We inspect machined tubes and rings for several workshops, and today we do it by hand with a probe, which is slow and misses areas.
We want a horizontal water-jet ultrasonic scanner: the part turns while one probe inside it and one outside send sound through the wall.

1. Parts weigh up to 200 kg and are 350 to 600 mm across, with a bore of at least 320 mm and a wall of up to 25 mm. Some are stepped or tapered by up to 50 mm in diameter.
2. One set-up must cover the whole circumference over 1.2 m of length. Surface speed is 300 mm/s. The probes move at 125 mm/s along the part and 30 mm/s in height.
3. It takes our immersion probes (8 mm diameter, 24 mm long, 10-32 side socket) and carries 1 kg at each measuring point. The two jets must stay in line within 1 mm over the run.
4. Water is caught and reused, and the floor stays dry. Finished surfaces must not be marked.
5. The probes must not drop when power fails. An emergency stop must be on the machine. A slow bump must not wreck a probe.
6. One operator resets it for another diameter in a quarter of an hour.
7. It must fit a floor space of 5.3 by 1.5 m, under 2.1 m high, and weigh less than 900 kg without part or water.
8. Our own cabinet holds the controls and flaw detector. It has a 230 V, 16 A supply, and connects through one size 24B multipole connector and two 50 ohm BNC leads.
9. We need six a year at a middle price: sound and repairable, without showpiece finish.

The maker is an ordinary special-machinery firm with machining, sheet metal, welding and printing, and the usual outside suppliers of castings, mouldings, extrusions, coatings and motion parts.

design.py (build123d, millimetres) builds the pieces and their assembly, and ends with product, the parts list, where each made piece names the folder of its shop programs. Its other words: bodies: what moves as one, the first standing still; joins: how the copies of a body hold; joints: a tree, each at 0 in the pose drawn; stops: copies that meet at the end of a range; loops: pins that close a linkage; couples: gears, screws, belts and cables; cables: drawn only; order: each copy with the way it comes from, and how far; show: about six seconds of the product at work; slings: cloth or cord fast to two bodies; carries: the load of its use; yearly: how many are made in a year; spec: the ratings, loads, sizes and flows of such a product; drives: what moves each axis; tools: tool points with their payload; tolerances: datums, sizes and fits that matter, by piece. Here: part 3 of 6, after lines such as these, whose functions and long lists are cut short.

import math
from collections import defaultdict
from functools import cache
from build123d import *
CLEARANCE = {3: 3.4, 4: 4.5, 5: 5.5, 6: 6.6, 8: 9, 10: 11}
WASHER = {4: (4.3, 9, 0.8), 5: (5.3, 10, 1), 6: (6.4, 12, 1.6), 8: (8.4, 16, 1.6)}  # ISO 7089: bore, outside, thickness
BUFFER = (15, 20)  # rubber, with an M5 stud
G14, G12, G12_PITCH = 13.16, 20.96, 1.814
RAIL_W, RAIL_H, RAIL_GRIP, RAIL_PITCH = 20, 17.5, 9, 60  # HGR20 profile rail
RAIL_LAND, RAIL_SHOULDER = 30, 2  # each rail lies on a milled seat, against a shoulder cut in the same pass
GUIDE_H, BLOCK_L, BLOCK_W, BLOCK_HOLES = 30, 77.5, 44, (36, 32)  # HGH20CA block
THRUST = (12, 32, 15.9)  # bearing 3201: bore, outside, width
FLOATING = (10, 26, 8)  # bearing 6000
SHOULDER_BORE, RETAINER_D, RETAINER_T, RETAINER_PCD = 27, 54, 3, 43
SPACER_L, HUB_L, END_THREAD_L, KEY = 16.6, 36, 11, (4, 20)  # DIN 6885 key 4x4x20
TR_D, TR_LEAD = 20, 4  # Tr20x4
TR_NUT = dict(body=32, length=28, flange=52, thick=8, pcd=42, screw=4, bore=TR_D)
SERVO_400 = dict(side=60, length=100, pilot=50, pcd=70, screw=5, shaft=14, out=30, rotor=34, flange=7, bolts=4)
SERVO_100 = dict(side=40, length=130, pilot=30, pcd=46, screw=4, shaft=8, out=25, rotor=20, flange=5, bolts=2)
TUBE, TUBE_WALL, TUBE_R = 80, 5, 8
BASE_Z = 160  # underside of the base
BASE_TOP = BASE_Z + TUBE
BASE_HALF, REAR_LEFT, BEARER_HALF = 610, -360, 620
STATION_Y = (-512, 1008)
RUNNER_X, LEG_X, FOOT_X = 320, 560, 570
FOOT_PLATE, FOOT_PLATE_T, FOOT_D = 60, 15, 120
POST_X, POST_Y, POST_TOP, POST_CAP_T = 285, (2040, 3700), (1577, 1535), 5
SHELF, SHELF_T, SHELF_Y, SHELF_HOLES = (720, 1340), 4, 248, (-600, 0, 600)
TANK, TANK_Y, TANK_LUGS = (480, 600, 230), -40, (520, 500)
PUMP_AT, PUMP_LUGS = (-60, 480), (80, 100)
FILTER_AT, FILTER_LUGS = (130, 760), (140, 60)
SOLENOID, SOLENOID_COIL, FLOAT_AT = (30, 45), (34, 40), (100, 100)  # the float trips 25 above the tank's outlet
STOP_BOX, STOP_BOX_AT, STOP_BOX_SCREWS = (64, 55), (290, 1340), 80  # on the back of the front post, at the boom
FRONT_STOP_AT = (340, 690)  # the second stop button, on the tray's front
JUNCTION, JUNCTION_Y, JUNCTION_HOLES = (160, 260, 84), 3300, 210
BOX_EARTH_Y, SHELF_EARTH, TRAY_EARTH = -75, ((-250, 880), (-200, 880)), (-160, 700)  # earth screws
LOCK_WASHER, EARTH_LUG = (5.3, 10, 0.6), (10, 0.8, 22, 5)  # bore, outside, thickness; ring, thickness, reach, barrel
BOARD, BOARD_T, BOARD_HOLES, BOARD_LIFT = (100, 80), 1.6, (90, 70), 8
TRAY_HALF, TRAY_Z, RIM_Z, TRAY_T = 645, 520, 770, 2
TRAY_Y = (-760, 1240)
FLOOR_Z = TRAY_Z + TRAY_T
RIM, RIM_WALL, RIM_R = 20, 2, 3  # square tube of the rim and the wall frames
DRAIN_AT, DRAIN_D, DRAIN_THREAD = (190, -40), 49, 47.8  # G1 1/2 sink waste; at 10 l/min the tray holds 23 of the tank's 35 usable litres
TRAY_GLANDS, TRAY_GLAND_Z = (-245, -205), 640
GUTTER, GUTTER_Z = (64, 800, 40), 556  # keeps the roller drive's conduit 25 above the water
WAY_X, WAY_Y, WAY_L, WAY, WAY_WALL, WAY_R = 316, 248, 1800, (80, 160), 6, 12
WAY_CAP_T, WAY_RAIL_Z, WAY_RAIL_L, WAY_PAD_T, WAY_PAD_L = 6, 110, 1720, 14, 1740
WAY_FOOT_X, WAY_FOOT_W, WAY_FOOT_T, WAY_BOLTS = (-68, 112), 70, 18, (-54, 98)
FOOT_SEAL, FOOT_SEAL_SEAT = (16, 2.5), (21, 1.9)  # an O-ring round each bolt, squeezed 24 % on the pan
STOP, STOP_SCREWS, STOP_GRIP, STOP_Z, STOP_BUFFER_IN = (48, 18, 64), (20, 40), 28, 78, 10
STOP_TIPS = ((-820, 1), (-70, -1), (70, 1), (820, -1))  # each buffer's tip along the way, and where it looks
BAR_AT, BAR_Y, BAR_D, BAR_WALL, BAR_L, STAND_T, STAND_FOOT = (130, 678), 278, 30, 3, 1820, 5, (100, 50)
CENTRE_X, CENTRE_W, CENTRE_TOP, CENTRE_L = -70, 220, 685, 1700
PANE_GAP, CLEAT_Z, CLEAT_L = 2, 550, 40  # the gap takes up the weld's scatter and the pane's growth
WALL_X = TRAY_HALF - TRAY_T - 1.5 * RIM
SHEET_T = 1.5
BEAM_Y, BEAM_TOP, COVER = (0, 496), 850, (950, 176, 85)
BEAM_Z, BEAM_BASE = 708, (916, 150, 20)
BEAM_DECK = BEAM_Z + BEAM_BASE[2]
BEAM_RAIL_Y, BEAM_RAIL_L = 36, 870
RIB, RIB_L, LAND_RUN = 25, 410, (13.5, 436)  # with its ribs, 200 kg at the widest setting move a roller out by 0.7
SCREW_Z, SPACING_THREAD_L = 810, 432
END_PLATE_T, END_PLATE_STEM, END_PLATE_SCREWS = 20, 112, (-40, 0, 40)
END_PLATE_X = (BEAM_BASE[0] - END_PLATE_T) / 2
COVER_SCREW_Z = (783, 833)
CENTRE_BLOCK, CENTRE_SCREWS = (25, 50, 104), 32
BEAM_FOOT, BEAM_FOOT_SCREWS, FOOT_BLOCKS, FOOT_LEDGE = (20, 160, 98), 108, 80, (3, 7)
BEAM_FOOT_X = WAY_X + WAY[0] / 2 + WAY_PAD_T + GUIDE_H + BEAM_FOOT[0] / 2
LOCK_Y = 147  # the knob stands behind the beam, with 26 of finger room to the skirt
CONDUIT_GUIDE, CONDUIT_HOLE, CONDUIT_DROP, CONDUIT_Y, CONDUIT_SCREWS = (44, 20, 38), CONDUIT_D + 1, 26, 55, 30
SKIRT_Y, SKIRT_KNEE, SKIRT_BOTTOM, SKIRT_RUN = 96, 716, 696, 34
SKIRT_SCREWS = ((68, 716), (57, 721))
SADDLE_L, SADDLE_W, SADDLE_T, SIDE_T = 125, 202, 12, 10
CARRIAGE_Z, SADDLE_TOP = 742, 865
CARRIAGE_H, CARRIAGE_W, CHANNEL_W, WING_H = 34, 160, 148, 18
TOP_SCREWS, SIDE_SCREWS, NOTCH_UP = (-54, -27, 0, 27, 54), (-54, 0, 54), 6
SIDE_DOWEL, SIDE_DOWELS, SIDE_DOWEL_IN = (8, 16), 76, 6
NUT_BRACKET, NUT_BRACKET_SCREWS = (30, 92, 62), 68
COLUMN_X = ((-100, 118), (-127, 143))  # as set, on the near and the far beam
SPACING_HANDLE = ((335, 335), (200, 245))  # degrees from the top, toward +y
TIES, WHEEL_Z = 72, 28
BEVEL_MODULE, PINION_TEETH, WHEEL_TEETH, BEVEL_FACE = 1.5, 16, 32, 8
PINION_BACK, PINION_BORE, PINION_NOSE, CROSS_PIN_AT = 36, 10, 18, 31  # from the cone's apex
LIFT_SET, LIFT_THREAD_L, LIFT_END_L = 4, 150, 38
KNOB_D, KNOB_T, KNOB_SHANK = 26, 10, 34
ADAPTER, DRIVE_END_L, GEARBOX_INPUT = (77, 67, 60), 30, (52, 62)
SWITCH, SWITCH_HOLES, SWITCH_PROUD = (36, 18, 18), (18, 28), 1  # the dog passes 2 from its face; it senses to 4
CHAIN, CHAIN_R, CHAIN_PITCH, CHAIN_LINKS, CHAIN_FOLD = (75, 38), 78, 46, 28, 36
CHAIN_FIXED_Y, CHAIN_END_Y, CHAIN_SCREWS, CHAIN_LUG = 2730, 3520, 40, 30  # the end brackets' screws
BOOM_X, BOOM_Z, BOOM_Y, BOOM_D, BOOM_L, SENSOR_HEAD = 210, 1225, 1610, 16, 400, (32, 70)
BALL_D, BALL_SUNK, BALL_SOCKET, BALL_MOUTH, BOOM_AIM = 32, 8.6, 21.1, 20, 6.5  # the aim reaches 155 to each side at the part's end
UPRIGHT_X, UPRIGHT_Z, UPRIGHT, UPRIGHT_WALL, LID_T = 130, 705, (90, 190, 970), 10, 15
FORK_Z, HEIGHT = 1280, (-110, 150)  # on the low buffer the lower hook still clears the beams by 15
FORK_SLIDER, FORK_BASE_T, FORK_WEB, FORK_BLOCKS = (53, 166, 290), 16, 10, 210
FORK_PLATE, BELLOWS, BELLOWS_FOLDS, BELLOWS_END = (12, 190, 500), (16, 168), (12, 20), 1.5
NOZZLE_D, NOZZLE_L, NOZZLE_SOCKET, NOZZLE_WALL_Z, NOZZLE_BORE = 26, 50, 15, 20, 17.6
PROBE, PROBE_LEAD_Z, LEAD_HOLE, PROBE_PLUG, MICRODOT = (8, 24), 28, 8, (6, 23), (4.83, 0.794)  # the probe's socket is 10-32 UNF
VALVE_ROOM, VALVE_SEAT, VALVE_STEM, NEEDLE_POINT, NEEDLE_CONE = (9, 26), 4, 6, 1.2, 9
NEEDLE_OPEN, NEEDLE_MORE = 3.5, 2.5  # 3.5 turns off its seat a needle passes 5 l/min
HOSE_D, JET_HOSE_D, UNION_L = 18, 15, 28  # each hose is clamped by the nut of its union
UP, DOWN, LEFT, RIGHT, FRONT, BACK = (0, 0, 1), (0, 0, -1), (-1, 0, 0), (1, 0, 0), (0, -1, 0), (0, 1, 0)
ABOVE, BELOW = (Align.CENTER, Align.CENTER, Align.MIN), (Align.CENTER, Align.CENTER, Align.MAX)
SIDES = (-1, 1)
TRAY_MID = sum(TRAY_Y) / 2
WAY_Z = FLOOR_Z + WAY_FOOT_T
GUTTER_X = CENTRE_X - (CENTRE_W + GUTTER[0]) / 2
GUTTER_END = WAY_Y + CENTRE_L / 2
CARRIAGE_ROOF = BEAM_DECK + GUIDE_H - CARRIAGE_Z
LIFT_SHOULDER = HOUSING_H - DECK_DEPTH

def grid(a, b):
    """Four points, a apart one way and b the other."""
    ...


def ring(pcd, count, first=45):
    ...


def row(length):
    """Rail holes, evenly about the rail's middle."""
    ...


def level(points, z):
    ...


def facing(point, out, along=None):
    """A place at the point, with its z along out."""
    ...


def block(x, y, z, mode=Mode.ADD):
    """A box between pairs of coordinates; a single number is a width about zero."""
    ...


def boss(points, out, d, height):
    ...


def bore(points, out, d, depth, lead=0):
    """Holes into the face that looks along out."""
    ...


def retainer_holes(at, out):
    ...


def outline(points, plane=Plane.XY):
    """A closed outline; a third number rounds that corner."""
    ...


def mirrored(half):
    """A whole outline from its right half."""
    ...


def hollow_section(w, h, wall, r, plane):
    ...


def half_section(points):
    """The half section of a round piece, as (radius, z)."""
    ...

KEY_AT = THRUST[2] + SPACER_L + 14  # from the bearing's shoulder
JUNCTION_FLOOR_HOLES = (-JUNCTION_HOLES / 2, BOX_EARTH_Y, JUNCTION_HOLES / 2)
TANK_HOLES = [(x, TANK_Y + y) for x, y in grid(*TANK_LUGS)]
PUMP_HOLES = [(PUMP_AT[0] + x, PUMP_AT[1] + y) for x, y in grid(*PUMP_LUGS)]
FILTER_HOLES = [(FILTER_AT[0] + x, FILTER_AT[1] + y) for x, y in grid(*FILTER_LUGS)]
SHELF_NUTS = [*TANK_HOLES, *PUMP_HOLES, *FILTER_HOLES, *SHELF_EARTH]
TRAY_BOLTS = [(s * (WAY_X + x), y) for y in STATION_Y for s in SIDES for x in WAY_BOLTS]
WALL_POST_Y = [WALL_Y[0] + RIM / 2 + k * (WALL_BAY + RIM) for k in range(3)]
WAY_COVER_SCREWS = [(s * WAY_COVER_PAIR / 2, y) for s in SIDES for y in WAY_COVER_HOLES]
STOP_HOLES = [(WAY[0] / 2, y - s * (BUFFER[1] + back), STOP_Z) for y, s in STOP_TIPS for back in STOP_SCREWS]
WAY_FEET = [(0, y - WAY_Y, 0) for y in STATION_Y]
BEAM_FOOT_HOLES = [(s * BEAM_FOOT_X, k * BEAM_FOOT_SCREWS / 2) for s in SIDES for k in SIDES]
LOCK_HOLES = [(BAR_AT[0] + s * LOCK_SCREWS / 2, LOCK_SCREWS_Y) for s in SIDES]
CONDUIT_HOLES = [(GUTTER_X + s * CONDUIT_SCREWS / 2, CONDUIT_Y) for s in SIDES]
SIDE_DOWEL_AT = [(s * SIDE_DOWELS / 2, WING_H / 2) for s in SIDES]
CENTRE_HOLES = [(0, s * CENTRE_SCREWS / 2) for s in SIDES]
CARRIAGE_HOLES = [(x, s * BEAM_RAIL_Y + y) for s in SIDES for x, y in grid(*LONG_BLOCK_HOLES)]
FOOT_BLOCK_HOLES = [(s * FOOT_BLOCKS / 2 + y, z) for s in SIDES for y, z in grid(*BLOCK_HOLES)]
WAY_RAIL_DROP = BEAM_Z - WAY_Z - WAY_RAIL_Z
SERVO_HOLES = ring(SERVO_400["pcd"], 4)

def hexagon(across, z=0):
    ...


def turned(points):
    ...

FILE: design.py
def bevel_teeth(teeth, mate, first):
    """A straight bevel gear's cone and teeth; the apex is the origin. Each tooth is the involute of the back cone's spur gear."""
    m, cone, pressure = BEVEL_MODULE, math.atan2(teeth, mate), math.radians(20)
    length, virtual = m * teeth / 2 / math.sin(cone), m * teeth / 2 / math.cos(cone)
    base, toe = virtual * math.cos(pressure), 1 - BEVEL_FACE / length
    along, across = Vector(math.sin(cone), 0, math.cos(cone)), Vector(math.cos(cone), 0, -math.sin(cone))
    flank = []
    for rise in (-1.6, -0.8, -0.4, 0, 0.35, 0.7, 1):
        r = virtual + rise * m
        roll = math.acos(min(base / r, 1))
        half = (math.pi * m / 2 - 0.06) / (2 * virtual) + math.tan(pressure) - pressure - math.tan(roll) + roll
        flank.append((r * math.sin(half), r * math.cos(half) - virtual))
    heel = [along * length + across * up + Vector(0, side, 0) for side, up in mirrored(flank)]
    tooth = Solid.make_loft([Wire.make_polygon([v * f for v in heel]) for f in (toe, 1)], ruled=True)
    root = along * length - across * 1.25 * m
    with BuildPart() as p:
        revolve(half_section([(0, toe * root.Z), (toe * root.X, toe * root.Z), (root.X, root.Z), (root.X - 1, root.Z + 3), (0, root.Z + 3)]), Axis.Z)
        with PolarLocations(0, teeth, first):
            add(tooth)
    return p.part


@cache
def make_bevel_pinion():
    with BuildPart() as p:
        add(bevel_teeth(PINION_TEETH, WHEEL_TEETH, 0))
        boss([(0, 0, PINION_BACK)], DOWN, 20, 9.5)
        bore([(0, 0, PINION_BACK)], UP, PINION_BORE, PINION_BACK)
        bore([(10, 0, CROSS_PIN_AT)], RIGHT, 3, 20)
    return p.part


WHEEL_BACK = LIFT_SHOULDER - THRUST[2] - WHEEL_Z
WHEEL_FRONT = LIFT_SHOULDER - LIFT_END_L - 1 - WHEEL_Z


@cache
def make_bevel_wheel():
    with BuildPart() as p:
        add(bevel_teeth(WHEEL_TEETH, PINION_TEETH, 180 / WHEEL_TEETH))
        boss([(0, 0, WHEEL_BACK)], DOWN, 24, WHEEL_BACK - 12)
        bore([(0, 0, 0)], DOWN, 24, WHEEL_FRONT)
        bore([(0, 0, WHEEL_BACK)], UP, THRUST[0], WHEEL_BACK)
        block((0, THRUST[0] / 2 + 1.8), KEY[0], (0, WHEEL_BACK), Mode.SUBTRACT)
    return p.part


def handwheel(d, hub, rim, web, crank, handle):
    """A disc handwheel with a revolving handle on the +x side; the hub's inner end is z = 0."""
    r, (back, front), (grip, long) = d / 2, rim, handle
    with BuildPart() as p:
        revolve(half_section([(THRUST[0] / 2, 0), (hub / 2, 0), (hub / 2, web, 2), (r - 14, web), (r - 12, back), (r, back, 3), (r, front, 5),
                              (r - 11, front, 3), (r - 15, web + 6, 2), (19, web + 6), (18, HUB_L), (THRUST[0] / 2, HUB_L)]), Axis.Z)
        block((0, THRUST[0] / 2 + 1.8), KEY[0], (0, HUB_L), Mode.SUBTRACT)
        with Locations((crank, 0, 0)):
            add(turned([(0, web + 2), (grip / 2, web + 2), (grip / 2, front + 2), (grip / 2 - 2, front + 3), (grip / 2 - 2, front + 6),
                        (grip / 2 - 1, front + 7), (grip / 2, front + long, 5), (0, front + long)]))
    return p.part


@cache
def make_lift_handwheel():
    return handwheel(100, 28, (26.5, 48), 27, 40, (18, 52))


@cache
def make_spacing_handwheel():
    return handwheel(160, 36, (18, 44), 24, 66, (22, 72))


def lobed(d, count, dent, z):
    with BuildSketch(Plane.XY.offset(z)) as sketch:
        Circle(d / 2)
        with PolarLocations(d / 2 + 0.4 * dent, count):
            Circle(dent, mode=Mode.SUBTRACT)
    return sketch.sketch


@cache
def make_thumb_knob():
    with BuildPart() as p:
        extrude(lobed(KNOB_D, 20, 0.9, 0), KNOB_T)
        bore([(0, 0, KNOB_T)], UP, 14, 2)
        extrude(hexagon(5, KNOB_T), -6, mode=Mode.SUBTRACT)
        boss([(0, 0, 0)], DOWN, 11, 9)
        boss([(0, 0, 0)], DOWN, 6, KNOB_SHANK)
    return p.part


LOCK_SHANK, BOOM_SHANK = 30, 16


@cache
def make_star_knob():
    with BuildPart() as p:
        extrude(lobed(50, 5, 10, 16), 14)
        boss([(0, 0, 0)], UP, 20, 16)
        boss([(0, 0, 0)], DOWN, 10, LOCK_SHANK)
    return p.part


@cache
def make_ball_knob():
    return turned([(0, -BOOM_SHANK), (4, -BOOM_SHANK), (4, 0), (9, 0), (9, 2), (18, 3, 5), (18, 22, 11), (0, 22)])  # the upright passes it at 26


@cache
def make_clamp_ball():
    with BuildPart() as p:
        Sphere(BALL_D / 2)
        Cylinder(BOOM_D / 2 + 0.05, BALL_D, mode=Mode.SUBTRACT)
    return p.part


def bellows(length, folds):
    """A flat cover of folded fabric between two end frames."""
    (deep, w), end = BELLOWS, BELLOWS_END
    zigzag = [(1 + (deep - 2) * (k % 2), end + k * (length - 2 * end) / (2 * folds)) for k in range(2 * folds + 1)]
    with BuildPart() as p:
        extrude(outline([*((x + 0.4, z) for x, z in zigzag), *((x - 0.4, z) for x, z in reversed(zigzag))], Plane.XZ), w / 2, both=True)
        for z in (0, length - end):
            block((0, deep), w, (z, z + end))
    return p.part


@cache
def make_upper_bellows():
    return bellows(UPRIGHT_Z + UPRIGHT[2] - FORK_Z - FORK_SLIDER[2] / 2, BELLOWS_FOLDS[0])


@cache
def make_lower_bellows():
    return bellows(FORK_Z - FORK_SLIDER[2] / 2 - UPRIGHT_Z, BELLOWS_FOLDS[1])


def servo_case(m):
    """The mounting face is z = 0, and the shaft points down. The plugs stand on the +x side."""
    side, length, holes = m["side"], m["length"], ring(m["pcd"], m["bolts"])
    with BuildPart() as p:
        block(side, side, (0, length))
        chamfer(p.edges().filter_by(Axis.Z), 1.5)
        boss([(0, 0, 0)], DOWN, m["pilot"] - 0.02, 2.5)
        with Locations(*level(holes, m["flange"])):
            Cylinder(m["screw"] + 0.5, length, align=ABOVE, mode=Mode.SUBTRACT)
        for x, y in holes:
            block((x, 2 * x), (y - math.copysign(m["screw"], y), 2 * y), (m["flange"], length), Mode.SUBTRACT)
        bore(level(holes, m["flange"]), UP, CLEARANCE[m["screw"]], m["flange"])
        block((side / 2, side / 2 + 8), 16, (0.45 * length - 10, 0.45 * length + 10))
        block((side / 2, side / 2 + 6), 14, (length - 24, length - 8))
        bore([(0, 0, -2.5)], DOWN, m["shaft"] + 0.06, length - 12)
        bore([(0, 0, 14)], DOWN, m["rotor"] + 1, 0.45 * length)
    return p.part


def servo_rotor(m):
    r, top = m["shaft"] / 2, 14 + 0.45 * m["length"] - 0.1
    return turned([(0, -m["out"]), (r, -m["out"]), (r, 14.1), (m["rotor"] / 2, 14.1), (m["rotor"] / 2, top), (r, top),
                   (r, m["length"] - 16), (0, m["length"] - 16)])


@cache
def make_servo_stator():
    return servo_case(SERVO_400)


@cache
def make_servo_rotor():
    return servo_rotor(SERVO_400)


@cache
def make_height_stator():
    return servo_case(SERVO_100)


@cache
def make_height_rotor():
    return servo_rotor(SERVO_100)


@cache
def make_gearbox_case():
    """Right-angle planetary gearbox, size 60. The output face is y = 0, and the motor hangs below."""
    (back, drop), side = GEARBOX_INPUT, SERVO_400["side"]
    with BuildPart() as p:
        block(side, (0, 10), side)
        boss([(0, 0, 0)], BACK, 58, back)
        boss([(0, 0, 0)], FRONT, SERVO_400["pilot"] - 0.02, 3)
        block(side, (back - side / 2, back + side / 2), (-drop, side / 2))
        bore([(0, -3, 0)], FRONT, SERVO_400["shaft"] + 0.06, 12)
        bore([(0, 8, 0)], FRONT, 40.2, back - 20)  # planet carrier
        bore([(0, back, -drop)], DOWN, 24.06, drop + 10)
        bore([(0, back, -drop + 12)], DOWN, 28, 10)
        bore([(0, back, -drop)], DOWN, SERVO_400["pilot"], 3)
        bore([(x, 0, z) for x, z in SERVO_HOLES], FRONT, 5, 10)
        bore([(x, back + y, -drop) for x, y in SERVO_HOLES], DOWN, 5, 12)
    return p.part


@cache
def make_gearbox_output():
    r, end = SERVO_400["shaft"] / 2, GEARBOX_INPUT[0] - 12.2
    return turned([(0, -SERVO_400["out"]), (r, -SERVO_400["out"]), (r, 8.1), (20, 8.1), (20, end), (0, end)])


@cache
def make_gearbox_input():
    r, top = SERVO_400["shaft"] / 2, GEARBOX_INPUT[1] + 9
    with BuildPart() as p:
        revolve(half_section([(r, 5), (12, 5), (12, 12.1), (13.9, 12.1), (13.9, 21.9), (12, 21.9), (12, top), (0, top), (0, 32), (r, 32)]), Axis.Z)
        block((0, 14), 1, (5, 30), Mode.SUBTRACT)  # the slit of its clamp hub
    return p.part


@cache
def make_coupling(d, length, first, second):
    """A flexible coupling with a slit clamping hub at each end."""
    r, hub = d / 2, 0.36 * length
    with BuildPart() as p:
        revolve(half_section([(first / 2, 0), (r, 0), (r, hub), (r - 2, hub), (r - 2, length - hub), (r, length - hub), (r, length), (second / 2, length),
                              (second / 2, length - hub), (r - 4, length - hub), (r - 4, hub), (first / 2, hub)]), Axis.Z)
        for z in (0, length - hub + 2):
            block((0, r), 1, (z, z + hub - 2), Mode.SUBTRACT)
    return p.part


@cache
def make_buffer():
    d, high = BUFFER
    return turned([(0, -8), (2.5, -8), (2.5, 0), (d / 2, 0), (d / 2, high, 3), (0, high)])


@cache
def make_proximity_switch():
    """It senses toward -x."""
    length, w, high = SWITCH
    with BuildPart() as p:
        block((0, length), w, (0, high))
        chamfer(p.edges().filter_by(Axis.X), 1)
        bore([(u, 0, high) for u in SWITCH_HOLES], UP, CLEARANCE[3], high)
        bore([(u, 0, high) for u in SWITCH_HOLES], UP, 6, 4)
    return p.part


@cache
def make_index_sensor():
    return turned([(0, 0), (6, 0), (6, 42), (4, 44), (0, 44)])


PROBE_SOCKET = (PROBE[0] / 2, 0, PROBE_LEAD_Z - NOZZLE_SOCKET)


@cache
def make_probe():
    with BuildPart() as p:
        revolve(half_section([(0, 0), (PROBE[0] / 2, 0), (PROBE[0] / 2, PROBE[1], 1), (0, PROBE[1])]), Axis.Z)
        bore([PROBE_SOCKET], RIGHT, MICRODOT[0], 5)
    return p.part


@cache
def make_probe_plug():
    (d, length), stem = PROBE_PLUG, MICRODOT[0] / 2
    return turned([(0, -4), (stem, -4), (stem, 0), (d / 2, 0), (d / 2, length - 11), (4, length - 11), (4, length - 3), (2.5, length), (0, length)])


BONNET = 8


@cache
def make_needle_valve():
    """The bonnet, with the stem's thread and packing."""
    with BuildPart() as p:
        boss([(0, 0, 0)], DOWN, G14, BONNET)
        extrude(hexagon(19), BONNET)
        bore([(0, 0, BONNET)], UP, VALVE_STEM, 2 * BONNET)
    return p.part

@cache
def make_valve_needle():
    """Its cone closes on the manifold's seat, and its collar keeps it in the bonnet."""
    r, collar, knob = VALVE_STEM / 2, -BONNET - NEEDLE_MORE, BONNET + NEEDLE_OPEN + 0.5
    point = NEEDLE_OPEN - VALVE_ROOM[1] - NEEDLE_CONE * (VALVE_SEAT - NEEDLE_POINT) / (VALVE_STEM - NEEDLE_POINT)
    return turned([(0, point), (NEEDLE_POINT / 2, point), (r, point + NEEDLE_CONE), (r, collar - 1.5), (4, collar - 1.5), (4, collar), (r, collar),
                   (r, knob), (13, knob, 2), (13, knob + 14, 4), (0, knob + 14)])


@cache
def make_hose_union(hose, stem, length):
    """Its nut clamps the hose on a barb. The stem lies below z = 0."""
    nut = hose / 2 + 2.25
    with BuildPart() as p:
        revolve(half_section([(0, -length), (stem / 2, -length), (stem / 2, 0), (7, 0), (7, 10), (nut, 10), (nut, UNION_L - 1),
                              (nut - 1, UNION_L), (0, UNION_L)]), Axis.Z)
        extrude(hexagon(17), 7)
        bore([(0, 0, UNION_L)], UP, 8, UNION_L + length)
    return p.part


@cache
def make_gland():
    with BuildPart() as p:
        revolve(half_section([(0, -8), (8, -8), (8, 0), (7.6, 0), (7.6, 5.5), (10.6, 5.5), (10.6, 20), (7.6, 25), (0, 25)]), Axis.Z)
        extrude(hexagon(19), 3.5)
        bore([(0, 0, 25)], UP, 9, 33)
    return p.part


def chain_cheeks(y, run, outer):
    """A pair of side plates about the pin at y, running on by run. The inner pair has the pins, the outer pair the eyes."""
    (w, high), plate, pin = CHAIN, 2.9, 10
    x = w / 2 - plate - (0 if outer else plate + 0.2)
    for s in SIDES:
        boss([(s * x, y, 0)], (s, 0, 0), high, plate)
        block((s * x, s * (x + plate)), (y, y + run), high)
        if outer:
            bore([(s * w / 2, y, 0)], (s, 0, 0), pin + 0.2, plate)
        else:
            boss([(s * x, y, 0)], (s, 0, 0), pin, w / 2 - x)


def chain_web(start, end):
    for s in SIDES:
        block((s * (CHAIN[0] / 2 - 6), s * CHAIN[0] / 2), (start, end), CHAIN[1])


CHAIN_WEB, CHAIN_BAR = CHAIN[1] / 2 + 0.5, 4


@cache
def make_chain_link():
    """Its pins are at the origin and its eyes one pitch along y. The stops between links aren't drawn"""
    (w, high), mid = CHAIN, CHAIN_PITCH / 2
    with BuildPart() as p:
        chain_cheeks(0, mid, False)
        chain_cheeks(CHAIN_PITCH, -mid, True)
        chain_web(CHAIN_WEB, CHAIN_PITCH - CHAIN_WEB)
        for z in (-high / 2, high / 2 - 2 * CHAIN_BAR):  # the outer crossbar clears the screws in the trough
            block(w - 12, (mid - 8, mid + 8), (z, z + CHAIN_BAR))
    return p.part


@cache
def make_chain_bracket(outer):
    """Its lug lies toward +y."""
    (w, high), end = CHAIN, CHAIN_LUG + 10
    with BuildPart() as p:
        chain_cheeks(0, CHAIN_WEB, outer)
        chain_web(CHAIN_WEB, end)
        block(w, (CHAIN_WEB, end), (-high / 2, CHAIN_BAR - high / 2))
        bore([(s * CHAIN_SCREWS / 2, CHAIN_LUG, CHAIN_BAR - high / 2) for s in SIDES], UP, CLEARANCE[5], CHAIN_BAR)
    return p.part


@cache
def make_foot_pad():
    return turned([(0, 0), (FOOT_D / 2 - 2, 0, 2), (FOOT_D / 2 - 2, 16), (0, 16)])


@cache
def make_foot_cup():
    return turned([(0, 16), (FOOT_D / 2, 16), (FOOT_D / 2, 38, 6), (22, 54), (0, 54)])


@cache
def make_foot_stud():
    return turned([(0, 54), (19, 54), (19, 64), (12, 76), (8, 76), (8, 185), (0, 185)])


@cache
def make_tube_plug():
    inside = TUBE - 2 * TUBE_WALL
    with BuildPart() as p:
        with BuildSketch():
            RectangleRounded(TUBE, TUBE, TUBE_R)
        extrude(amount=4)
        extrude(hollow_section(inside, inside, 2, TUBE_R - TUBE_WALL, Plane.XY), -14)
    return p.part


@cache
def make_drain():
    with BuildPart() as p:
        revolve(half_section([(21, -25), (DRAIN_THREAD / 2, -25), (DRAIN_THREAD / 2, 0), (35, 0), (35, 0.5), (32, 1.5), (21, 1.5)]), Axis.Z)
        with PolarLocations(0, 3, angular_range=180):
            block(44, 2, (-6, -3))  # grid
    return p.part


def lugs(pitch, t):
    for x, y in grid(*pitch):
        block((0, x + math.copysign(10, x)), (y - 12, y + 12), (0, t))
    bore(level(grid(*pitch), t), UP, CLEARANCE[5], t)


TANK_OUTLET, PORT = (PUMP_AT[0], TANK[1] / 2, 70), (HOSE_D + 6, 12)  # a hose union's nut and bore
FLOAT_BOSS = (FLOAT_AT[0], TANK[1] / 2 + 7, FLOAT_AT[1])


@cache
def make_tank():
    w, length, high = TANK
    with BuildPart() as p:
        with BuildSketch():
            RectangleRounded(w, length, 30)
        extrude(amount=high)
        with BuildSketch(Plane.XY.offset(5)):
            RectangleRounded(w - 10, length - 10, 25)
        extrude(amount=high - 10, mode=Mode.SUBTRACT)
        lugs(TANK_LUGS, 5)
        boss([(DRAIN_AT[0], DRAIN_AT[1] - TANK_Y, high)], UP, 70, 10)
        bore([(DRAIN_AT[0], DRAIN_AT[1] - TANK_Y, high + 10)], UP, 60, 15)
        boss([TANK_OUTLET], BACK, PORT[0], 30)
        bore([Vector(TANK_OUTLET) + Vector(0, 30, 0)], BACK, PORT[1], 40)
        boss([FLOAT_BOSS], FRONT, 30, 7)
        bore([FLOAT_BOSS], BACK, 16, 12)
    return p.part


@cache
def make_float_switch():
    with BuildPart() as p:
        revolve(half_section([(0, -70), (7.5, -70), (7.5, -28), (4, -28), (4, -12), (8, -12), (8, 0), (6, 0), (6, 18), (0, 18)]), Axis.Z)
        extrude(hexagon(22), 6)
    return p.part


@cache
def make_pump():
    axis = TANK_OUTLET[2]
    with BuildPart() as p:
        lugs(PUMP_LUGS, 5)
        block(40, 124, (0, 45))
        boss([(0, -70, axis)], BACK, 64, 150)
        boss([(0, -70, axis)], FRONT, 100, 40)
        boss([(0, -110, axis)], FRONT, PORT[0], 30)
        boss([(30, -90, axis)], UP, PORT[0], 75)
        block(36, (10, 60), (axis + 20, axis + 55))
        bore([(0, -140, axis)], FRONT, PORT[1], 45)
        bore([(0, -102, axis)], FRONT, 84, 24)
        bore([(30, -90, axis + 75)], UP, PORT[1], 70)
    return p.part


FILTER_PORT_Z = 165
FILTER_OUTLET = (0, 85, FILTER_PORT_Z)


@cache
def make_filter():
    with BuildPart() as p:
        revolve(half_section([(0, 0), (50, 0), (54, 140), (60, 140), (60, 190, 10), (0, 190)]), Axis.Z)
        lugs(FILTER_LUGS, 5)
        boss([(0, -85, FILTER_PORT_Z)], BACK, PORT[0], 170)
        boss([FILTER_OUTLET], FRONT, 30, 30)
        bore([(0, -85, FILTER_PORT_Z)], FRONT, PORT[1], 170)
        bore([FILTER_OUTLET], BACK, G12, 16)
        bore([(0, 0, 180)], UP, 90, 170)
    return p.part


@cache
def make_solenoid_valve():
    """Its G1/2 stem lies below z = 0, and its coil stands on the +x side."""
    side, length = SOLENOID
    with BuildPart() as p:
        block(side, side, (0, length))
        boss([(0, 0, 0)], DOWN, G12, 12)
        boss([(side / 2, 0, length / 2)], RIGHT, *SOLENOID_COIL)
        boss([(0, 0, length)], UP, PORT[0], UNION_L)
        bore([(0, 0, -12)], DOWN, PORT[1], 12 + length + UNION_L)
    return p.part


@cache
def make_stop_box():
    side, high = STOP_BOX
    with BuildPart() as p:
        with BuildSketch():
            RectangleRounded(side, side, 6)
        extrude(amount=high)
        block(STOP_BOX_SCREWS + 14, 20, (0, 5))
        bore([(s * STOP_BOX_SCREWS / 2, 0, 5) for s in SIDES], UP, CLEARANCE[5], 5)
        bore([(0, 0, high)], UP, 22, 20)
    return p.part


@cache
def make_stop_button():
    return turned([(0, -20), (11, -20), (11, 0), (14, 0), (14, 16), (20, 16), (20, 30, 10), (0, 30)])


JUNCTION_WALL, JUNCTION_POSTS, ENTRY, ENTRY_SCREWS, SOCKET, SOCKET_SCREWS = 4, (140, 240), (100, 40), 116, (112, 35), (130, 32)  # Han 24B cut-out
ENTRY_HOLES = [(x, z) for z in (-12, 12, 0) for x in range(-42, 43, 12)]
COAX_Y, JUNCTION_MID = (-105, 105), 44


@cache
def make_junction_box():
    (w, length, high), t = JUNCTION, JUNCTION_WALL
    with BuildPart() as p:
        block(w, length, (0, high))
        fillet(p.edges().filter_by(Axis.Z), 6)
        block(w - 2 * t, length - 2 * t, (t, high), Mode.SUBTRACT)
        boss(level(grid(*JUNCTION_POSTS), t), UP, 14, high - t)
        bore(level(grid(*JUNCTION_POSTS), high), UP, 4, 12)
        boss(level(grid(*BOARD_HOLES), t), UP, 7, BOARD_LIFT)
        bore(level(grid(*BOARD_HOLES), t + BOARD_LIFT), UP, 3, BOARD_LIFT)
        bore([(0, y, t) for y in JUNCTION_FLOOR_HOLES], UP, CLEARANCE[5], t)
        block(ENTRY[0], (0, length), (JUNCTION_MID - ENTRY[1] / 2, JUNCTION_MID + ENTRY[1] / 2), Mode.SUBTRACT)
        bore([(s * ENTRY_SCREWS / 2, length / 2, JUNCTION_MID) for s in SIDES], BACK, 4, t)
        block((-w, 0), SOCKET[0], (JUNCTION_MID - SOCKET[1] / 2, JUNCTION_MID + SOCKET[1] / 2), Mode.SUBTRACT)
        bore([(-w / 2, y, JUNCTION_MID + z) for y, z in grid(*SOCKET_SCREWS)], LEFT, 4, t)
        bore([(-w / 2, y, JUNCTION_MID) for y in COAX_Y], LEFT, 12, t)
    return p.part


@cache
def make_junction_lid():
    with BuildPart() as p:
        with BuildSketch():
            RectangleRounded(*JUNCTION[:2], 6)
        extrude(amount=6)
        bore(level(grid(*JUNCTION_POSTS), 6), UP, CLEARANCE[4], 6)
    return p.part


@cache
def make_cable_entry():
    with BuildPart() as p:
        with BuildSketch():
            RectangleRounded(ENTRY_SCREWS + 14, ENTRY[1] + 16, 6)
        extrude(amount=6)
        bore([(s * ENTRY_SCREWS / 2, 0, 6) for s in SIDES], UP, CLEARANCE[4], 6)
        bore(level(ENTRY_HOLES, 6), UP, 9, 6)
    return p.part


@cache
def make_base_connector():
    with BuildPart() as p:
        block(SOCKET_SCREWS[0] + 12, SOCKET_SCREWS[1] + 11, (0, 6))
        block(SOCKET[0] + 8, SOCKET[1] + 2, (0, 28))
        block(SOCKET[0] - 6, SOCKET[1] - 4, (-20, 0))
        block(SOCKET[0], SOCKET[1] - 6, (16, 28), Mode.SUBTRACT)
        block((45, 55), (8, 14), (16, 26))  # coding key
        bore(level(grid(*SOCKET_SCREWS), 6), UP, CLEARANCE[4], 6)
    return p.part


@cache
def make_earth_lug():
    """Its barrel points along +x."""
    ring_d, t, reach, barrel = EARTH_LUG
    with BuildPart() as p:
        Cylinder(ring_d / 2, t, align=ABOVE)
        block((0, reach - 8), barrel - 1, (0, t))
        boss([(reach, 0, barrel / 2 + 0.1)], LEFT, barrel, 10)
        bore([(0, 0, t)], UP, LOCK_WASHER[0], t)
        bore([(reach, 0, barrel / 2 + 0.1)], RIGHT, 3.2, 7)
    return p.part


@cache
def make_coax_socket():
    with BuildPart() as p:
        revolve(half_section([(0, -14), (6, -14), (6, 0), (4.8, 0), (4.8, 16), (4, 16), (4, 6), (0, 6)]), Axis.Z)
        extrude(hexagon(16), 3)
    return p.part


# ================================================================ where each copy goes, and in what order
PLACES, BODIES, JOINS, ORDER = defaultdict(list), defaultdict(list, frame=[]), [], []
JOINTS, STOPS, COUPLES, SLINGS = [], [], [], []
FLIP = Rot(180, 0, 0)
HALF_TURN = Rot(0, 0, 180)


def listed(vector):
    return [round(v, 3) + 0 for v in vector]


class Bench:
    """Puts copies in place. It knows a frame of reference, the body that they move with, and the list of assembly steps."""

    def __init__(self, frame=Location(), body="frame", steps=ORDER):
        self.frame, self.body, self.steps = frame, body, steps

    def at(self, place=Location(), body=None):
        return Bench(self.frame * place, body or self.body, self.steps)

    def point(self, p):
        return listed((self.frame * Pos(p)).position)

    def way(self, v):
        return listed((self.frame * Pos(v)).position - self.frame.position)

    def copy(self, piece, place=Location(), body=None):
        PLACES[piece].append(self.frame * place)
        name = f"{piece}-{len(PLACES[piece])}"
        BODIES[body or self.body].append(name)
        return name

    def step(self, names, way, travel):
        self.steps.append({"put": list(names), "from": self.way(way), "travel": travel} if self.steps else {"put": list(names)})
        return names

    def put(self, piece, place=Location(), way=UP, travel=200, body=None):
        return self.step([self.copy(piece, place, body)], way, travel)[0]

    def several(self, piece, places, way=UP, travel=200, body=None):
        return self.step([self.copy(piece, place, body) for place in places], way, travel)

    def screws(self, size, points, out, grip=0, kind="Screw", body=None):
        """Screws whose heads bear grip above the points."""
        places = [facing(Vector(p) + Vector(out) * grip, out) for p in points]
        return self.several(f"{kind} {size}", places, out, int(size.split("x")[1]) + 12, body)

    def screws_on_washers(self, size, points, out, grip, travel=45):
        d = int(size[1])
        seats = [facing(Vector(p) + Vector(out) * grip, out) for p in points]
        self.several(f"Washer M{d}", seats, out, travel)
        self.several(f"Screw {size}", [seat * Pos(0, 0, WASHER[d][2]) for seat in seats], out, travel)

    def reroute(self, *moves):
        """The last step's copies come in by these moves, listed from their place outward."""
        self.steps[-1] = {"put": self.steps[-1]["put"], "path": [self.way(move) for move in moves]}

    def aside(self):
        """A bench of its own for a group that is built first."""
        return Bench(self.frame, self.body, [])

    def take(self, name, group, way, travel):
        self.steps.append({"group": name, "steps": group.steps})
        self.step([f"@{name}"], way, travel)

    def joint(self, name, kind, on, moves, at, axis, **more):
        JOINTS.append({"name": name, "type": kind, "on": on, "moves": moves, "at": self.point(at), "axis": self.way(axis), **more})


def join(how, first, *others):
    JOINS.extend([first, other, how] for other in others)


def stop(joint, at, *between):
    STOPS.append({"joint": joint, "at": at, "between": list(between)})


def with_clinch_nuts(bench, piece, place, d, seats, way, travel):
    """A sheet, with nuts pressed in on the bench at seats of (point, out)."""
    sheet = bench.aside()
    name = sheet.put(piece, place)
    join("press", name, *(sheet.put(f"Clinch nut M{d}", facing(p, out), out, 10) for p, out in seats))
    bench.take(piece.lower(), sheet, way, travel)
    return name


def rivet_nuts(bench, tube, d, points, out):
    join("crimp", tube, *bench.several(f"Rivet nut M{d}", [facing(p, out) for p in points], out, 25))


def end_screw(bench, z, travel):
    bench.put("End washer", Pos(0, 0, z), travel=travel)
    bench.put("End screw", Pos(0, 0, z + 2), travel=travel)


def bearing(bench, size, place, way, shaft_body, travel=40):
    return bench.step([bench.copy(f"Bearing {size} outer", place), bench.copy(f"Bearing {size} inner", place, shaft_body)], way, travel)


def fixed_bearing(bench, housing, at, out, shaft_body):
    """A 3201 in its seat, under its retainer. Gives the inner ring."""
    seat = bench.at(facing(at, out))
    outer, inner = bearing(seat, 3201, Pos(0, 0, -THRUST[2]), UP, shaft_body)
    seat.put("Bearing retainer", travel=40)
    seat.screws("M4x10", retainer_holes((0, 0, 0), UP), UP, RETAINER_T)
    return inner


def floating_bearing(bench, screw, length, housing_body):
    """A 6000 pressed on the tail of a screw; the bench stands at the screw's shoulder."""
    outer, inner = bearing(bench.at(body=housing_body), 6000, Pos(0, 0, -length - FLOATING[2]), DOWN, bench.body)
    join("press", screw, inner)


def handwheel_on(bench, piece):
    """The bench stands at the bearing's shoulder, with +x toward the key."""
    hub = THRUST[2] + SPACER_L
    bench.put("Hub spacer", Pos(0, 0, THRUST[2]), travel=60)
    bench.put("Key", Pos(0, 0, KEY_AT), RIGHT, 20)
    wheel = bench.put(piece, Pos(0, 0, hub), travel=60)
    end_screw(bench, hub + HUB_L, 25)
    return wheel


def rail(bench, piece, length, blocks, body, kind="Guide block"):
    """A rail along the bench's x, its screws, and the blocks that are run onto it."""
    name = bench.put(piece, travel=40)
    bench.screws("M5x16", [(x, 0, 0) for x in row(length)], UP, RAIL_GRIP)
    for x, rider in sorted(zip(blocks, body), reverse=True):
        bench.put(kind, Pos(x, 0, 0), LEFT, round(length / 2 + x + BLOCK_L), rider)
    return name


def servo(bench, piece, body, way_out=60):
    return bench.step([bench.copy(f"{piece} stator"), bench.copy(f"{piece} rotor", body=body)], UP, way_out)


def fit_base(shop):
    """Arc-welded from tube, stress relieved and painted."""
    weld, z = shop.aside(), BASE_Z + TUBE / 2
    rear_mid = (BASE_HALF + REAR_LEFT) / 2
    rows = (*STATION_Y, *POST_Y)
    beams = [weld.put("Base beam", Pos(0, rows[0], z))]
    runners = {}
    for k, piece in enumerate(("Bed runner", "Link runner", "Scanner runner")):
        runners[piece] = weld.several(piece, [Pos(s * RUNNER_X, (rows[k] + rows[k + 1]) / 2, z) for s in SIDES])
        beams.append(weld.put("Rear beam", Pos(rear_mid, rows[3], z)) if k == 2 else weld.put("Base beam", Pos(0, rows[k + 1], z)))
        for beam in beams[-2:]:
            join("weld", beam, *runners[piece])
    feet = [[(x, y) for x in (-FOOT_X if y != rows[3] else REAR_LEFT + BASE_HALF - FOOT_X, FOOT_X)] for y in rows]
    for beam, pair in zip(beams, feet):
        join("weld", beam, *weld.several("Foot plate", [Pos(x, y, BASE_Z - FOOT_PLATE_T) for x, y in pair], DOWN, 40))
    for beam, y in zip(beams, STATION_Y):
        legs = weld.several("Leg", [Pos(s * LEG_X, y, (BASE_TOP + TRAY_Z - TUBE) / 2) for s in SIDES])
        join("weld", beam, *legs)
        join("weld", weld.put("Tray bearer", Pos(0, y, TRAY_Z - TUBE / 2)), *legs)
    for beam, piece, y, top in zip(beams[2:], ("Front post", "Rear post"), POST_Y, POST_TOP):
        upright = weld.put(piece, Pos(POST_X, y, BASE_TOP))
        gussets = [weld.put("Long gusset", facing((POST_X - TUBE / 2, y, BASE_TOP), BACK, LEFT), LEFT),
                   weld.put("Short gusset", facing((POST_X + TUBE / 2, y, BASE_TOP), FRONT, RIGHT), RIGHT)]
        join("weld", upright, beam, weld.put("Post cap", Pos(POST_X, y, top - POST_CAP_T)), *gussets)
        join("weld", beam, *gussets)
    shop.take("base", weld, UP, 200)
    ends = [(beam, (s * BASE_HALF if s > 0 or y != rows[3] else REAR_LEFT, y, z), s) for beam, y in zip(beams, rows) for s in SIDES]
    ends += [(f"Tray bearer-{k + 1}", (s * BEARER_HALF, y, TRAY_Z - TUBE / 2), s) for k, y in enumerate(STATION_Y) for s in SIDES]
    for tube, at, s in ends:
        join("press", tube, shop.put("Tube plug", facing(at, (s, 0, 0), UP), (s, 0, 0), 30))
    for k, (x, y) in enumerate(sum(feet, [])):
        foot = shop.at(Pos(x, y, 0)).aside()
        foot.step([foot.copy(piece) for piece in ("Foot pad", "Foot cup", "Foot stud")], UP, 0)
        foot.put("Nut M16", Pos(0, 0, BASE_Z - FOOT_PLATE_T - 14.8), travel=70)
        shop.take(f"foot {k + 1}", foot, DOWN, 60)


EARTH_POINTS = []


def fit_earth(bench, size):
    """An earth screw that holds nothing else; its toothed washer bites through the paint."""
    _, t, reach, barrel = EARTH_LUG
    bench.put("Toothed washer", travel=100)
    bench.put("Earth lug", Pos(0, 0, LOCK_WASHER[2]), travel=100)
    bench.screws(size, [(0, 0, LOCK_WASHER[2])], UP, t)
    EARTH_POINTS.append(bench.point((reach, 0, LOCK_WASHER[2] + barrel / 2)))


def fit_water_supply(shop):
    deck = BASE_TOP + SHELF_T
    seats = [(p, DOWN) for p in level(SHELF_NUTS, BASE_TOP)]
    with_clinch_nuts(shop, "Pump shelf", Pos(0, SHELF_Y, BASE_TOP), 5, seats, UP, 400)
    shop.screws("M5x10", [(s * RUNNER_X, SHELF_Y + y, deck) for s in SIDES for y in SHELF_HOLES], UP)
    for piece, at, holes in (("Water tank", (0, TANK_Y), TANK_HOLES), ("Pump", PUMP_AT, PUMP_HOLES), ("Filter", FILTER_AT, FILTER_HOLES)):
        shop.put(piece, Pos(*at, deck), travel=400)
        shop.screws("M5x12", level(holes, deck), UP, 5)
    shop.at(Pos(0, TANK_Y, deck)).put("Float switch", facing(FLOAT_BOSS, BACK), BACK, 80)
    shop.at(Pos(*FILTER_AT, deck)).put("Solenoid valve", facing(FILTER_OUTLET, BACK, UP), BACK, 20)
    for point in level(SHELF_EARTH, deck):
        fit_earth(shop.at(facing(point, UP, BACK)), "M5x8")


def fit_stop_button(shop, at, out):
    """On the tray its screws are set with thread sealant."""
    box = shop.at(facing(at, out, UP))
    box.step([box.copy("Stop box"), box.copy("Stop button", Pos(0, 0, STOP_BOX[1]))], UP, 30)
    box.screws("M5x10", [(s * STOP_BOX_SCREWS / 2, 0, 0) for s in SIDES], UP, 5)


def fit_junction_box(shop):
    box, (w, length, high), deck = shop.at(Pos(RUNNER_X, JUNCTION_Y, BASE_TOP)), JUNCTION, JUNCTION_WALL + BOARD_LIFT
    box.put("Junction box")
    box.screws("M5x10", [(0, s * JUNCTION_HOLES / 2, JUNCTION_WALL) for s in SIDES], UP)
    fit_earth(box.at(facing((0, BOX_EARTH_Y, JUNCTION_WALL), UP, LEFT)), "M5x12")
    box.put("Sensor board", Pos(0, 0, deck))
    box.screws("M3x8", level(grid(*BOARD_HOLES), deck + BOARD_T), UP)
    box.put("Cable entry", facing((0, length / 2, JUNCTION_MID), BACK, RIGHT), BACK, 30)
    box.screws("M4x10", [(s * ENTRY_SCREWS / 2, length / 2, JUNCTION_MID) for s in SIDES], BACK, 6)
    box.put("Base connector", facing((-w / 2, 0, JUNCTION_MID), LEFT, BACK), LEFT, 40)
    box.screws("M4x10", [(-w / 2, y, JUNCTION_MID + z) for y, z in grid(*SOCKET_SCREWS)], LEFT, 6)
    box.several("Coax socket", [facing((-w / 2, y, JUNCTION_MID), LEFT) for y in COAX_Y], LEFT, 30)
    box.put("Junction lid", Pos(0, 0, high))
    box.screws("M4x16", level(grid(*JUNCTION_POSTS), high), UP, 6)


def glands(bench, points, out, wall):
    bench.several("Cable gland", [facing(p, out) for p in points], out, 30)
    inward = -Vector(out)
    bench.several("Gland nut", [facing(Vector(p) + inward * wall, inward) for p in points], inward, 15)


def fit_tray(shop):
    """TIG-welded watertight. It lies on the bearers, and the ways' feet clamp it to them."""
    for k, y in enumerate(STATION_Y):
        rivet_nuts(shop, f"Tray bearer-{k + 1}", 8, [(*bolt, TRAY_Z) for bolt in TRAY_BOLTS if bolt[1] == y], UP)
    weld, rim_z, earth = shop.aside(), RIM_Z - RIM / 2, Vector(TRAY_EARTH[0], TRAY_Y[1], TRAY_EARTH[1])
    pan = weld.put("Tray pan", Pos(0, TRAY_MID, TRAY_Z))
    bar = weld.aside()
    rod = bar.put("Lock bar", facing((BAR_AT[0], BAR_Y, BAR_AT[1]), BACK))
    stands = [bar.put("Bar stand", Pos(BAR_AT[0], BAR_Y + s * (BAR_L / 2 - 10), FLOOR_Z) * Rot(0, 0, 90 - 90 * s), (0, s, 0), 30) for s in SIDES]
    weld.take("lock bar", bar, UP, 300)
    join("weld", rod, *stands)
    join("weld", pan, *stands)
    join("weld", weld.put("Centre cover", Pos(CENTRE_X, WAY_Y, FLOOR_Z), travel=300), pan,
         weld.put("Cable gutter", Pos(GUTTER_X, GUTTER_END - GUTTER[1] / 2, GUTTER_Z), travel=300))
    stop_seats = [((FRONT_STOP_AT[0], TRAY_Y[0] + TRAY_T, FRONT_STOP_AT[1] + s * STOP_BOX_SCREWS / 2), BACK) for s in SIDES]
    ends = [with_clinch_nuts(weld, "Tray front", facing((0, TRAY_Y[0] + TRAY_T, TRAY_Z), FRONT, RIGHT), 5, stop_seats, FRONT, 30),
            with_clinch_nuts(weld, "Tray back", facing((0, TRAY_Y[1], TRAY_Z), FRONT, RIGHT), 5, [(earth - Vector(0, TRAY_T, 0), FRONT)], BACK, 30)]
    join("weld", pan, *ends)
    join("weld", pan, *weld.several("Post cleat", [Pos(s * (WALL_X + RIM), y, CLEAT_Z) * Rot(0, 90 - 90 * s, 0) for s in SIDES for y in WALL_POST_Y],
                                    travel=250))
    join("weld", ends[0], weld.put("Front rim", Pos(0, TRAY_Y[0] + TRAY_T + RIM / 2, rim_z), travel=40))
    join("weld", ends[1], weld.put("Back rim", Pos(0, TRAY_Y[1] - TRAY_T - RIM / 2, rim_z), travel=40))
    join("weld", pan, *weld.several("Side rim", [Pos(s * (WALL_X + RIM), TRAY_MID, rim_z) * Rot(0, 90 - 90 * s, 0) for s in SIDES], travel=40))
    weld.put("Drain", Pos(*DRAIN_AT, FLOOR_Z), travel=300)
    weld.put("Drain nut", Pos(*DRAIN_AT, TRAY_Z) * FLIP, DOWN, 50)
    shop.take("tray", weld, UP, 300)
    fit_earth(shop.at(facing(earth, BACK, DOWN)), "M5x8")
    glands(shop, [(x, TRAY_Y[1], TRAY_GLAND_Z) for x in TRAY_GLANDS], BACK, TRAY_T)


def fit_way(shop, s):
    """Welded, then milled, and fitted out on the bench. The right way is set first; the left is shimmed and set parallel to it in its wide
    bolt holes, within 0.03, by a dial gauge on a beam. Every screw is set with thread sealant. Gives the beams' feet and buffers."""
    site = shop.at(Pos(s * WAY_X, WAY_Y, WAY_Z) * Rot(0, 0, 90 - 90 * s))
    way, bolts = site.aside(), [(x, y, 0) for _, y, _ in WAY_FEET for x in WAY_BOLTS]
    tube = way.put("Way")
    for k in SIDES:
        join("weld", tube, way.put("Way cap", facing((0, k * WAY_L / 2, WAY[1] / 2), (0, k, 0), RIGHT), (0, k, 0), 30))
    join("weld", tube, way.put("Rail pad", Pos(WAY[0] / 2, 0, WAY_RAIL_Z), RIGHT, 30), *way.several("Way foot", [Pos(p) for p in WAY_FEET], DOWN, 30))
    track = way.at(facing((WAY[0] / 2 + WAY_PAD_T, 0, WAY_RAIL_Z), RIGHT, (0, s, 0)))
    blocks = [(y - WAY_Y + k * FOOT_BLOCKS / 2, beam) for y, beam in zip(BEAM_Y, BEAMS) for k in SIDES]
    rail(track, "Way rail", WAY_RAIL_L, *zip(*blocks))
    feet = []
    for y, beam in zip(BEAM_Y, BEAMS):
        foot = way.at(Pos(BEAM_FOOT_X - WAY_X, s * (y - WAY_Y), BEAM_Z - WAY_Z), beam)
        feet.append(foot.put("Beam foot", way=RIGHT, travel=30))
        foot.screws("M5x16", [(-BEAM_FOOT[0] / 2, u, z - WAY_RAIL_DROP) for u, z in FOOT_BLOCK_HOLES], RIGHT, 11)
    seats = [facing((WAY[0] / 2, y - k * BUFFER[1], STOP_Z), RIGHT, (0, k, 0)) for y, k in STOP_TIPS]
    way.several("Beam stop", seats, RIGHT, 70)
    way.screws("M5x35", STOP_HOLES, RIGHT, STOP_GRIP)
    buffers = [way.at(seat).put("Buffer", facing((0, 0, STOP[2] - STOP_BUFFER_IN), RIGHT), RIGHT, 12) for seat in seats]
    way.put("Way cover", Pos(0, 0, WAY[1]), travel=100)
    way.screws("M5x8", level(WAY_COVER_SCREWS, WAY[1]), UP, SHEET_T, "Button screw")
    site.several("Foot seal", [Pos(x, y, FOOT_SEAL_SEAT[1] / 2 - WAY_FOOT_T) for x, y, _ in bolts], travel=300)
    site.take(f"{HANDS[s > 0]} way", way, UP, 300)
    site.screws_on_washers("M8x40", bolts, UP, 0)
    return feet, buffers


BEAMS, HANDS = ("near beam", "far beam"), ("left", "right")
CARRIAGE_IN, CARRIAGE_OUT = (CENTRE_BLOCK[0] + SADDLE_L) / 2, END_PLATE_X - (END_PLATE_T + SADDLE_L) / 2
SPACING_SHOULDER = BEAM_BASE[0] / 2 - THRUST[2]


def fit_beam(shop, n, feet, buffers):
    """A cross beam with its two saddles, lowered onto its feet."""
    body = BEAMS[n]
    tags = [f"{body.split()[0]} {hand}" for hand in HANDS]
    site = shop.at(Pos(0, BEAM_Y[n], 0), body)
    b = site.aside()
    join("weld", b.put("Beam base", Pos(0, 0, BEAM_Z)), *b.several("Beam rib", [Pos(s * sum(LAND_RUN) / 2, 0, BEAM_DECK + RAIL_SHOULDER) for s in SIDES]))
    for s in SIDES:
        rail(b.at(Pos(0, s * BEAM_RAIL_Y, BEAM_DECK)), "Beam rail", BEAM_RAIL_L, COLUMN_X[n], [f"{tag} saddle" for tag in tags], "Long guide block")
    centre = b.put("Centre block", Pos(0, 0, BEAM_DECK))
    b.screws("M8x25", level(CENTRE_HOLES, BEAM_DECK), DOWN, 11)
    spindles, carriages = [], []
    for s, tag, x, handle in zip(SIDES, tags, COLUMN_X[n], SPACING_HANDLE[n]):
        side, reach, spin = b.at(Rot(0, 0, 90 - 90 * s)), s * x, f"{tag} spacing screw"
        saddle = side.at(Pos(reach, 0, CARRIAGE_Z), f"{tag} saddle")
        carriage = saddle.put("Carriage")
        saddle.screws("M5x16", level(CARRIAGE_HOLES, CARRIAGE_ROOF), UP, 11)
        drive = saddle.at(Pos(0, 0, CARRIAGE_H)).aside()
        axis = Rot(0, 0, 90 - 90 * s) * facing((SPACING_SHOULDER, 0, SCREW_Z), RIGHT, UP) * Rot(0, 0, -s * handle)
        spindle = Bench(site.frame * axis, spin, drive.steps)
        flange = drive.at(facing((-NUT_BRACKET[0] / 2, 0, SCREW_Z - CARRIAGE_Z - CARRIAGE_H), LEFT))
        screw, nut = drive.step([spindle.copy("Spacing screw"), flange.copy("Spacing nut")], UP, 0)
        drive.put("Nut bracket", way=RIGHT, travel=450)
        flange.screws("M4x16", level(ring(TR_NUT["pcd"], 4), 0), UP, TR_NUT["thick"])
        floating_bearing(spindle, screw, SPACING_THREAD_L, body)
        side.take(f"{tag} spindle", drive, RIGHT, 500)
        saddle.screws("M8x60", [(0, k * NUT_BRACKET_SCREWS / 2, CARRIAGE_H) for k in SIDES], UP, 48)
        end = side.at(Pos(END_PLATE_X, 0, BEAM_DECK)).aside()
        plate = end.put("End plate")
        fixed_bearing(end, plate, (END_PLATE_T / 2, 0, SCREW_Z - BEAM_DECK), RIGHT, spin)
        side.take(f"{tag} end plate", end, RIGHT, 100)
        side.screws("M8x25", [(END_PLATE_X, y, BEAM_DECK) for y in END_PLATE_SCREWS], DOWN, 11)
        spindles.append(Bench(spindle.frame, spin, b.steps))
        carriages.append(carriage)
        side.joint(f"{tag} spacing wheel", "hinge", body, spin, (SPACING_SHOULDER, 0, SCREW_Z), RIGHT, holds_by=[nut, screw])
        side.joint(f"{tag} spacing", "slide", body, f"{tag} saddle", (reach, 0, SCREW_Z), RIGHT, range=[CARRIAGE_IN - reach, CARRIAGE_OUT - reach])
        stop(f"{tag} spacing", CARRIAGE_IN - reach, carriage, centre)
        stop(f"{tag} spacing", CARRIAGE_OUT - reach, carriage, plate)
        COUPLES.append({"follows": f"{tag} spacing", "drive": f"{tag} spacing wheel", "ratio": -TR_LEAD / 360, "between": [nut, screw], "unit": True})
    for s in SIDES:
        b.put("Drip skirt", Rot(0, 0, 90 + 90 * s) * Pos(0, -SKIRT_Y, SKIRT_KNEE), Vector(0, s, -1).normalized(), 80)
    for s in SIDES:
        b.screws("M4x8", [(s * BEAM_BASE[0] / 2, k * y, z) for y, z in SKIRT_SCREWS for k in SIDES], (s, 0, 0), SHEET_T, "Button screw")
    b.put("Lock block", Pos(BAR_AT[0], 0, BEAM_Z), DOWN, 30)
    b.screws("M6x50", level(LOCK_HOLES, BEAM_Z), DOWN, 40)
    knob = b.put("Lock knob", facing((BAR_AT[0] + BAR_D / 2 + LOCK_SHANK, LOCK_Y, BAR_AT[1]), RIGHT), RIGHT, 40)
    if n:
        b.put("Conduit guide", Pos(GUTTER_X, CONDUIT_Y, BEAM_Z), DOWN, 30)
        b.screws("M5x40", level(CONDUIT_HOLES, BEAM_Z), DOWN, 32)
    for tag, x, carriage in zip(tags, COLUMN_X[n], carriages):
        for turn in (Location(), HALF_TURN):
            side = b.at(Pos(x, 0, CARRIAGE_Z) * turn * Pos(0, (SIDE_T - SADDLE_W) / 2, 0), f"{tag} saddle")
            join("press", carriage, *side.several("Side dowel", [facing((u, SIDE_T / 2 - SIDE_DOWEL_IN, z), BACK) for u, z in SIDE_DOWEL_AT], FRONT, 20))
            side.put("Saddle side", way=FRONT, travel=30)
            side.screws("M6x16", [(u, SIDE_T / 2, NOTCH_UP) for u in SIDE_SCREWS], FRONT, 4)
    for spindle in spindles:
        handwheel_on(spindle, "Spacing handwheel")
    site.take(body, b, UP, 300)
    site.screws("M8x25", level(BEAM_FOOT_HOLES, BEAM_Z), UP, 11)
    site.put("Beam cover", Pos(0, 0, BEAM_TOP))
    for s in SIDES:
        site.screws("M4x8", [(k * END_PLATE_X, s * COVER[1] / 2, z) for k in SIDES for z in COVER_SCREW_Z], (0, s, 0), 0, "Button screw")
    ends = [WAY_Y + y + k * BEAM_FOOT[1] / 2 - BEAM_Y[n] for y, k in STOP_TIPS[2 * n:2 * n + 2]]
    site.joint(f"{body} slide", "slide", "frame", body, (0, 0, BEAM_Z), BACK, range=ends, holds_by=[knob, "Lock bar-1"])
    for at, buffer in zip(ends, buffers[2 * n:]):
        stop(f"{body} slide", at, feet[n], buffer)
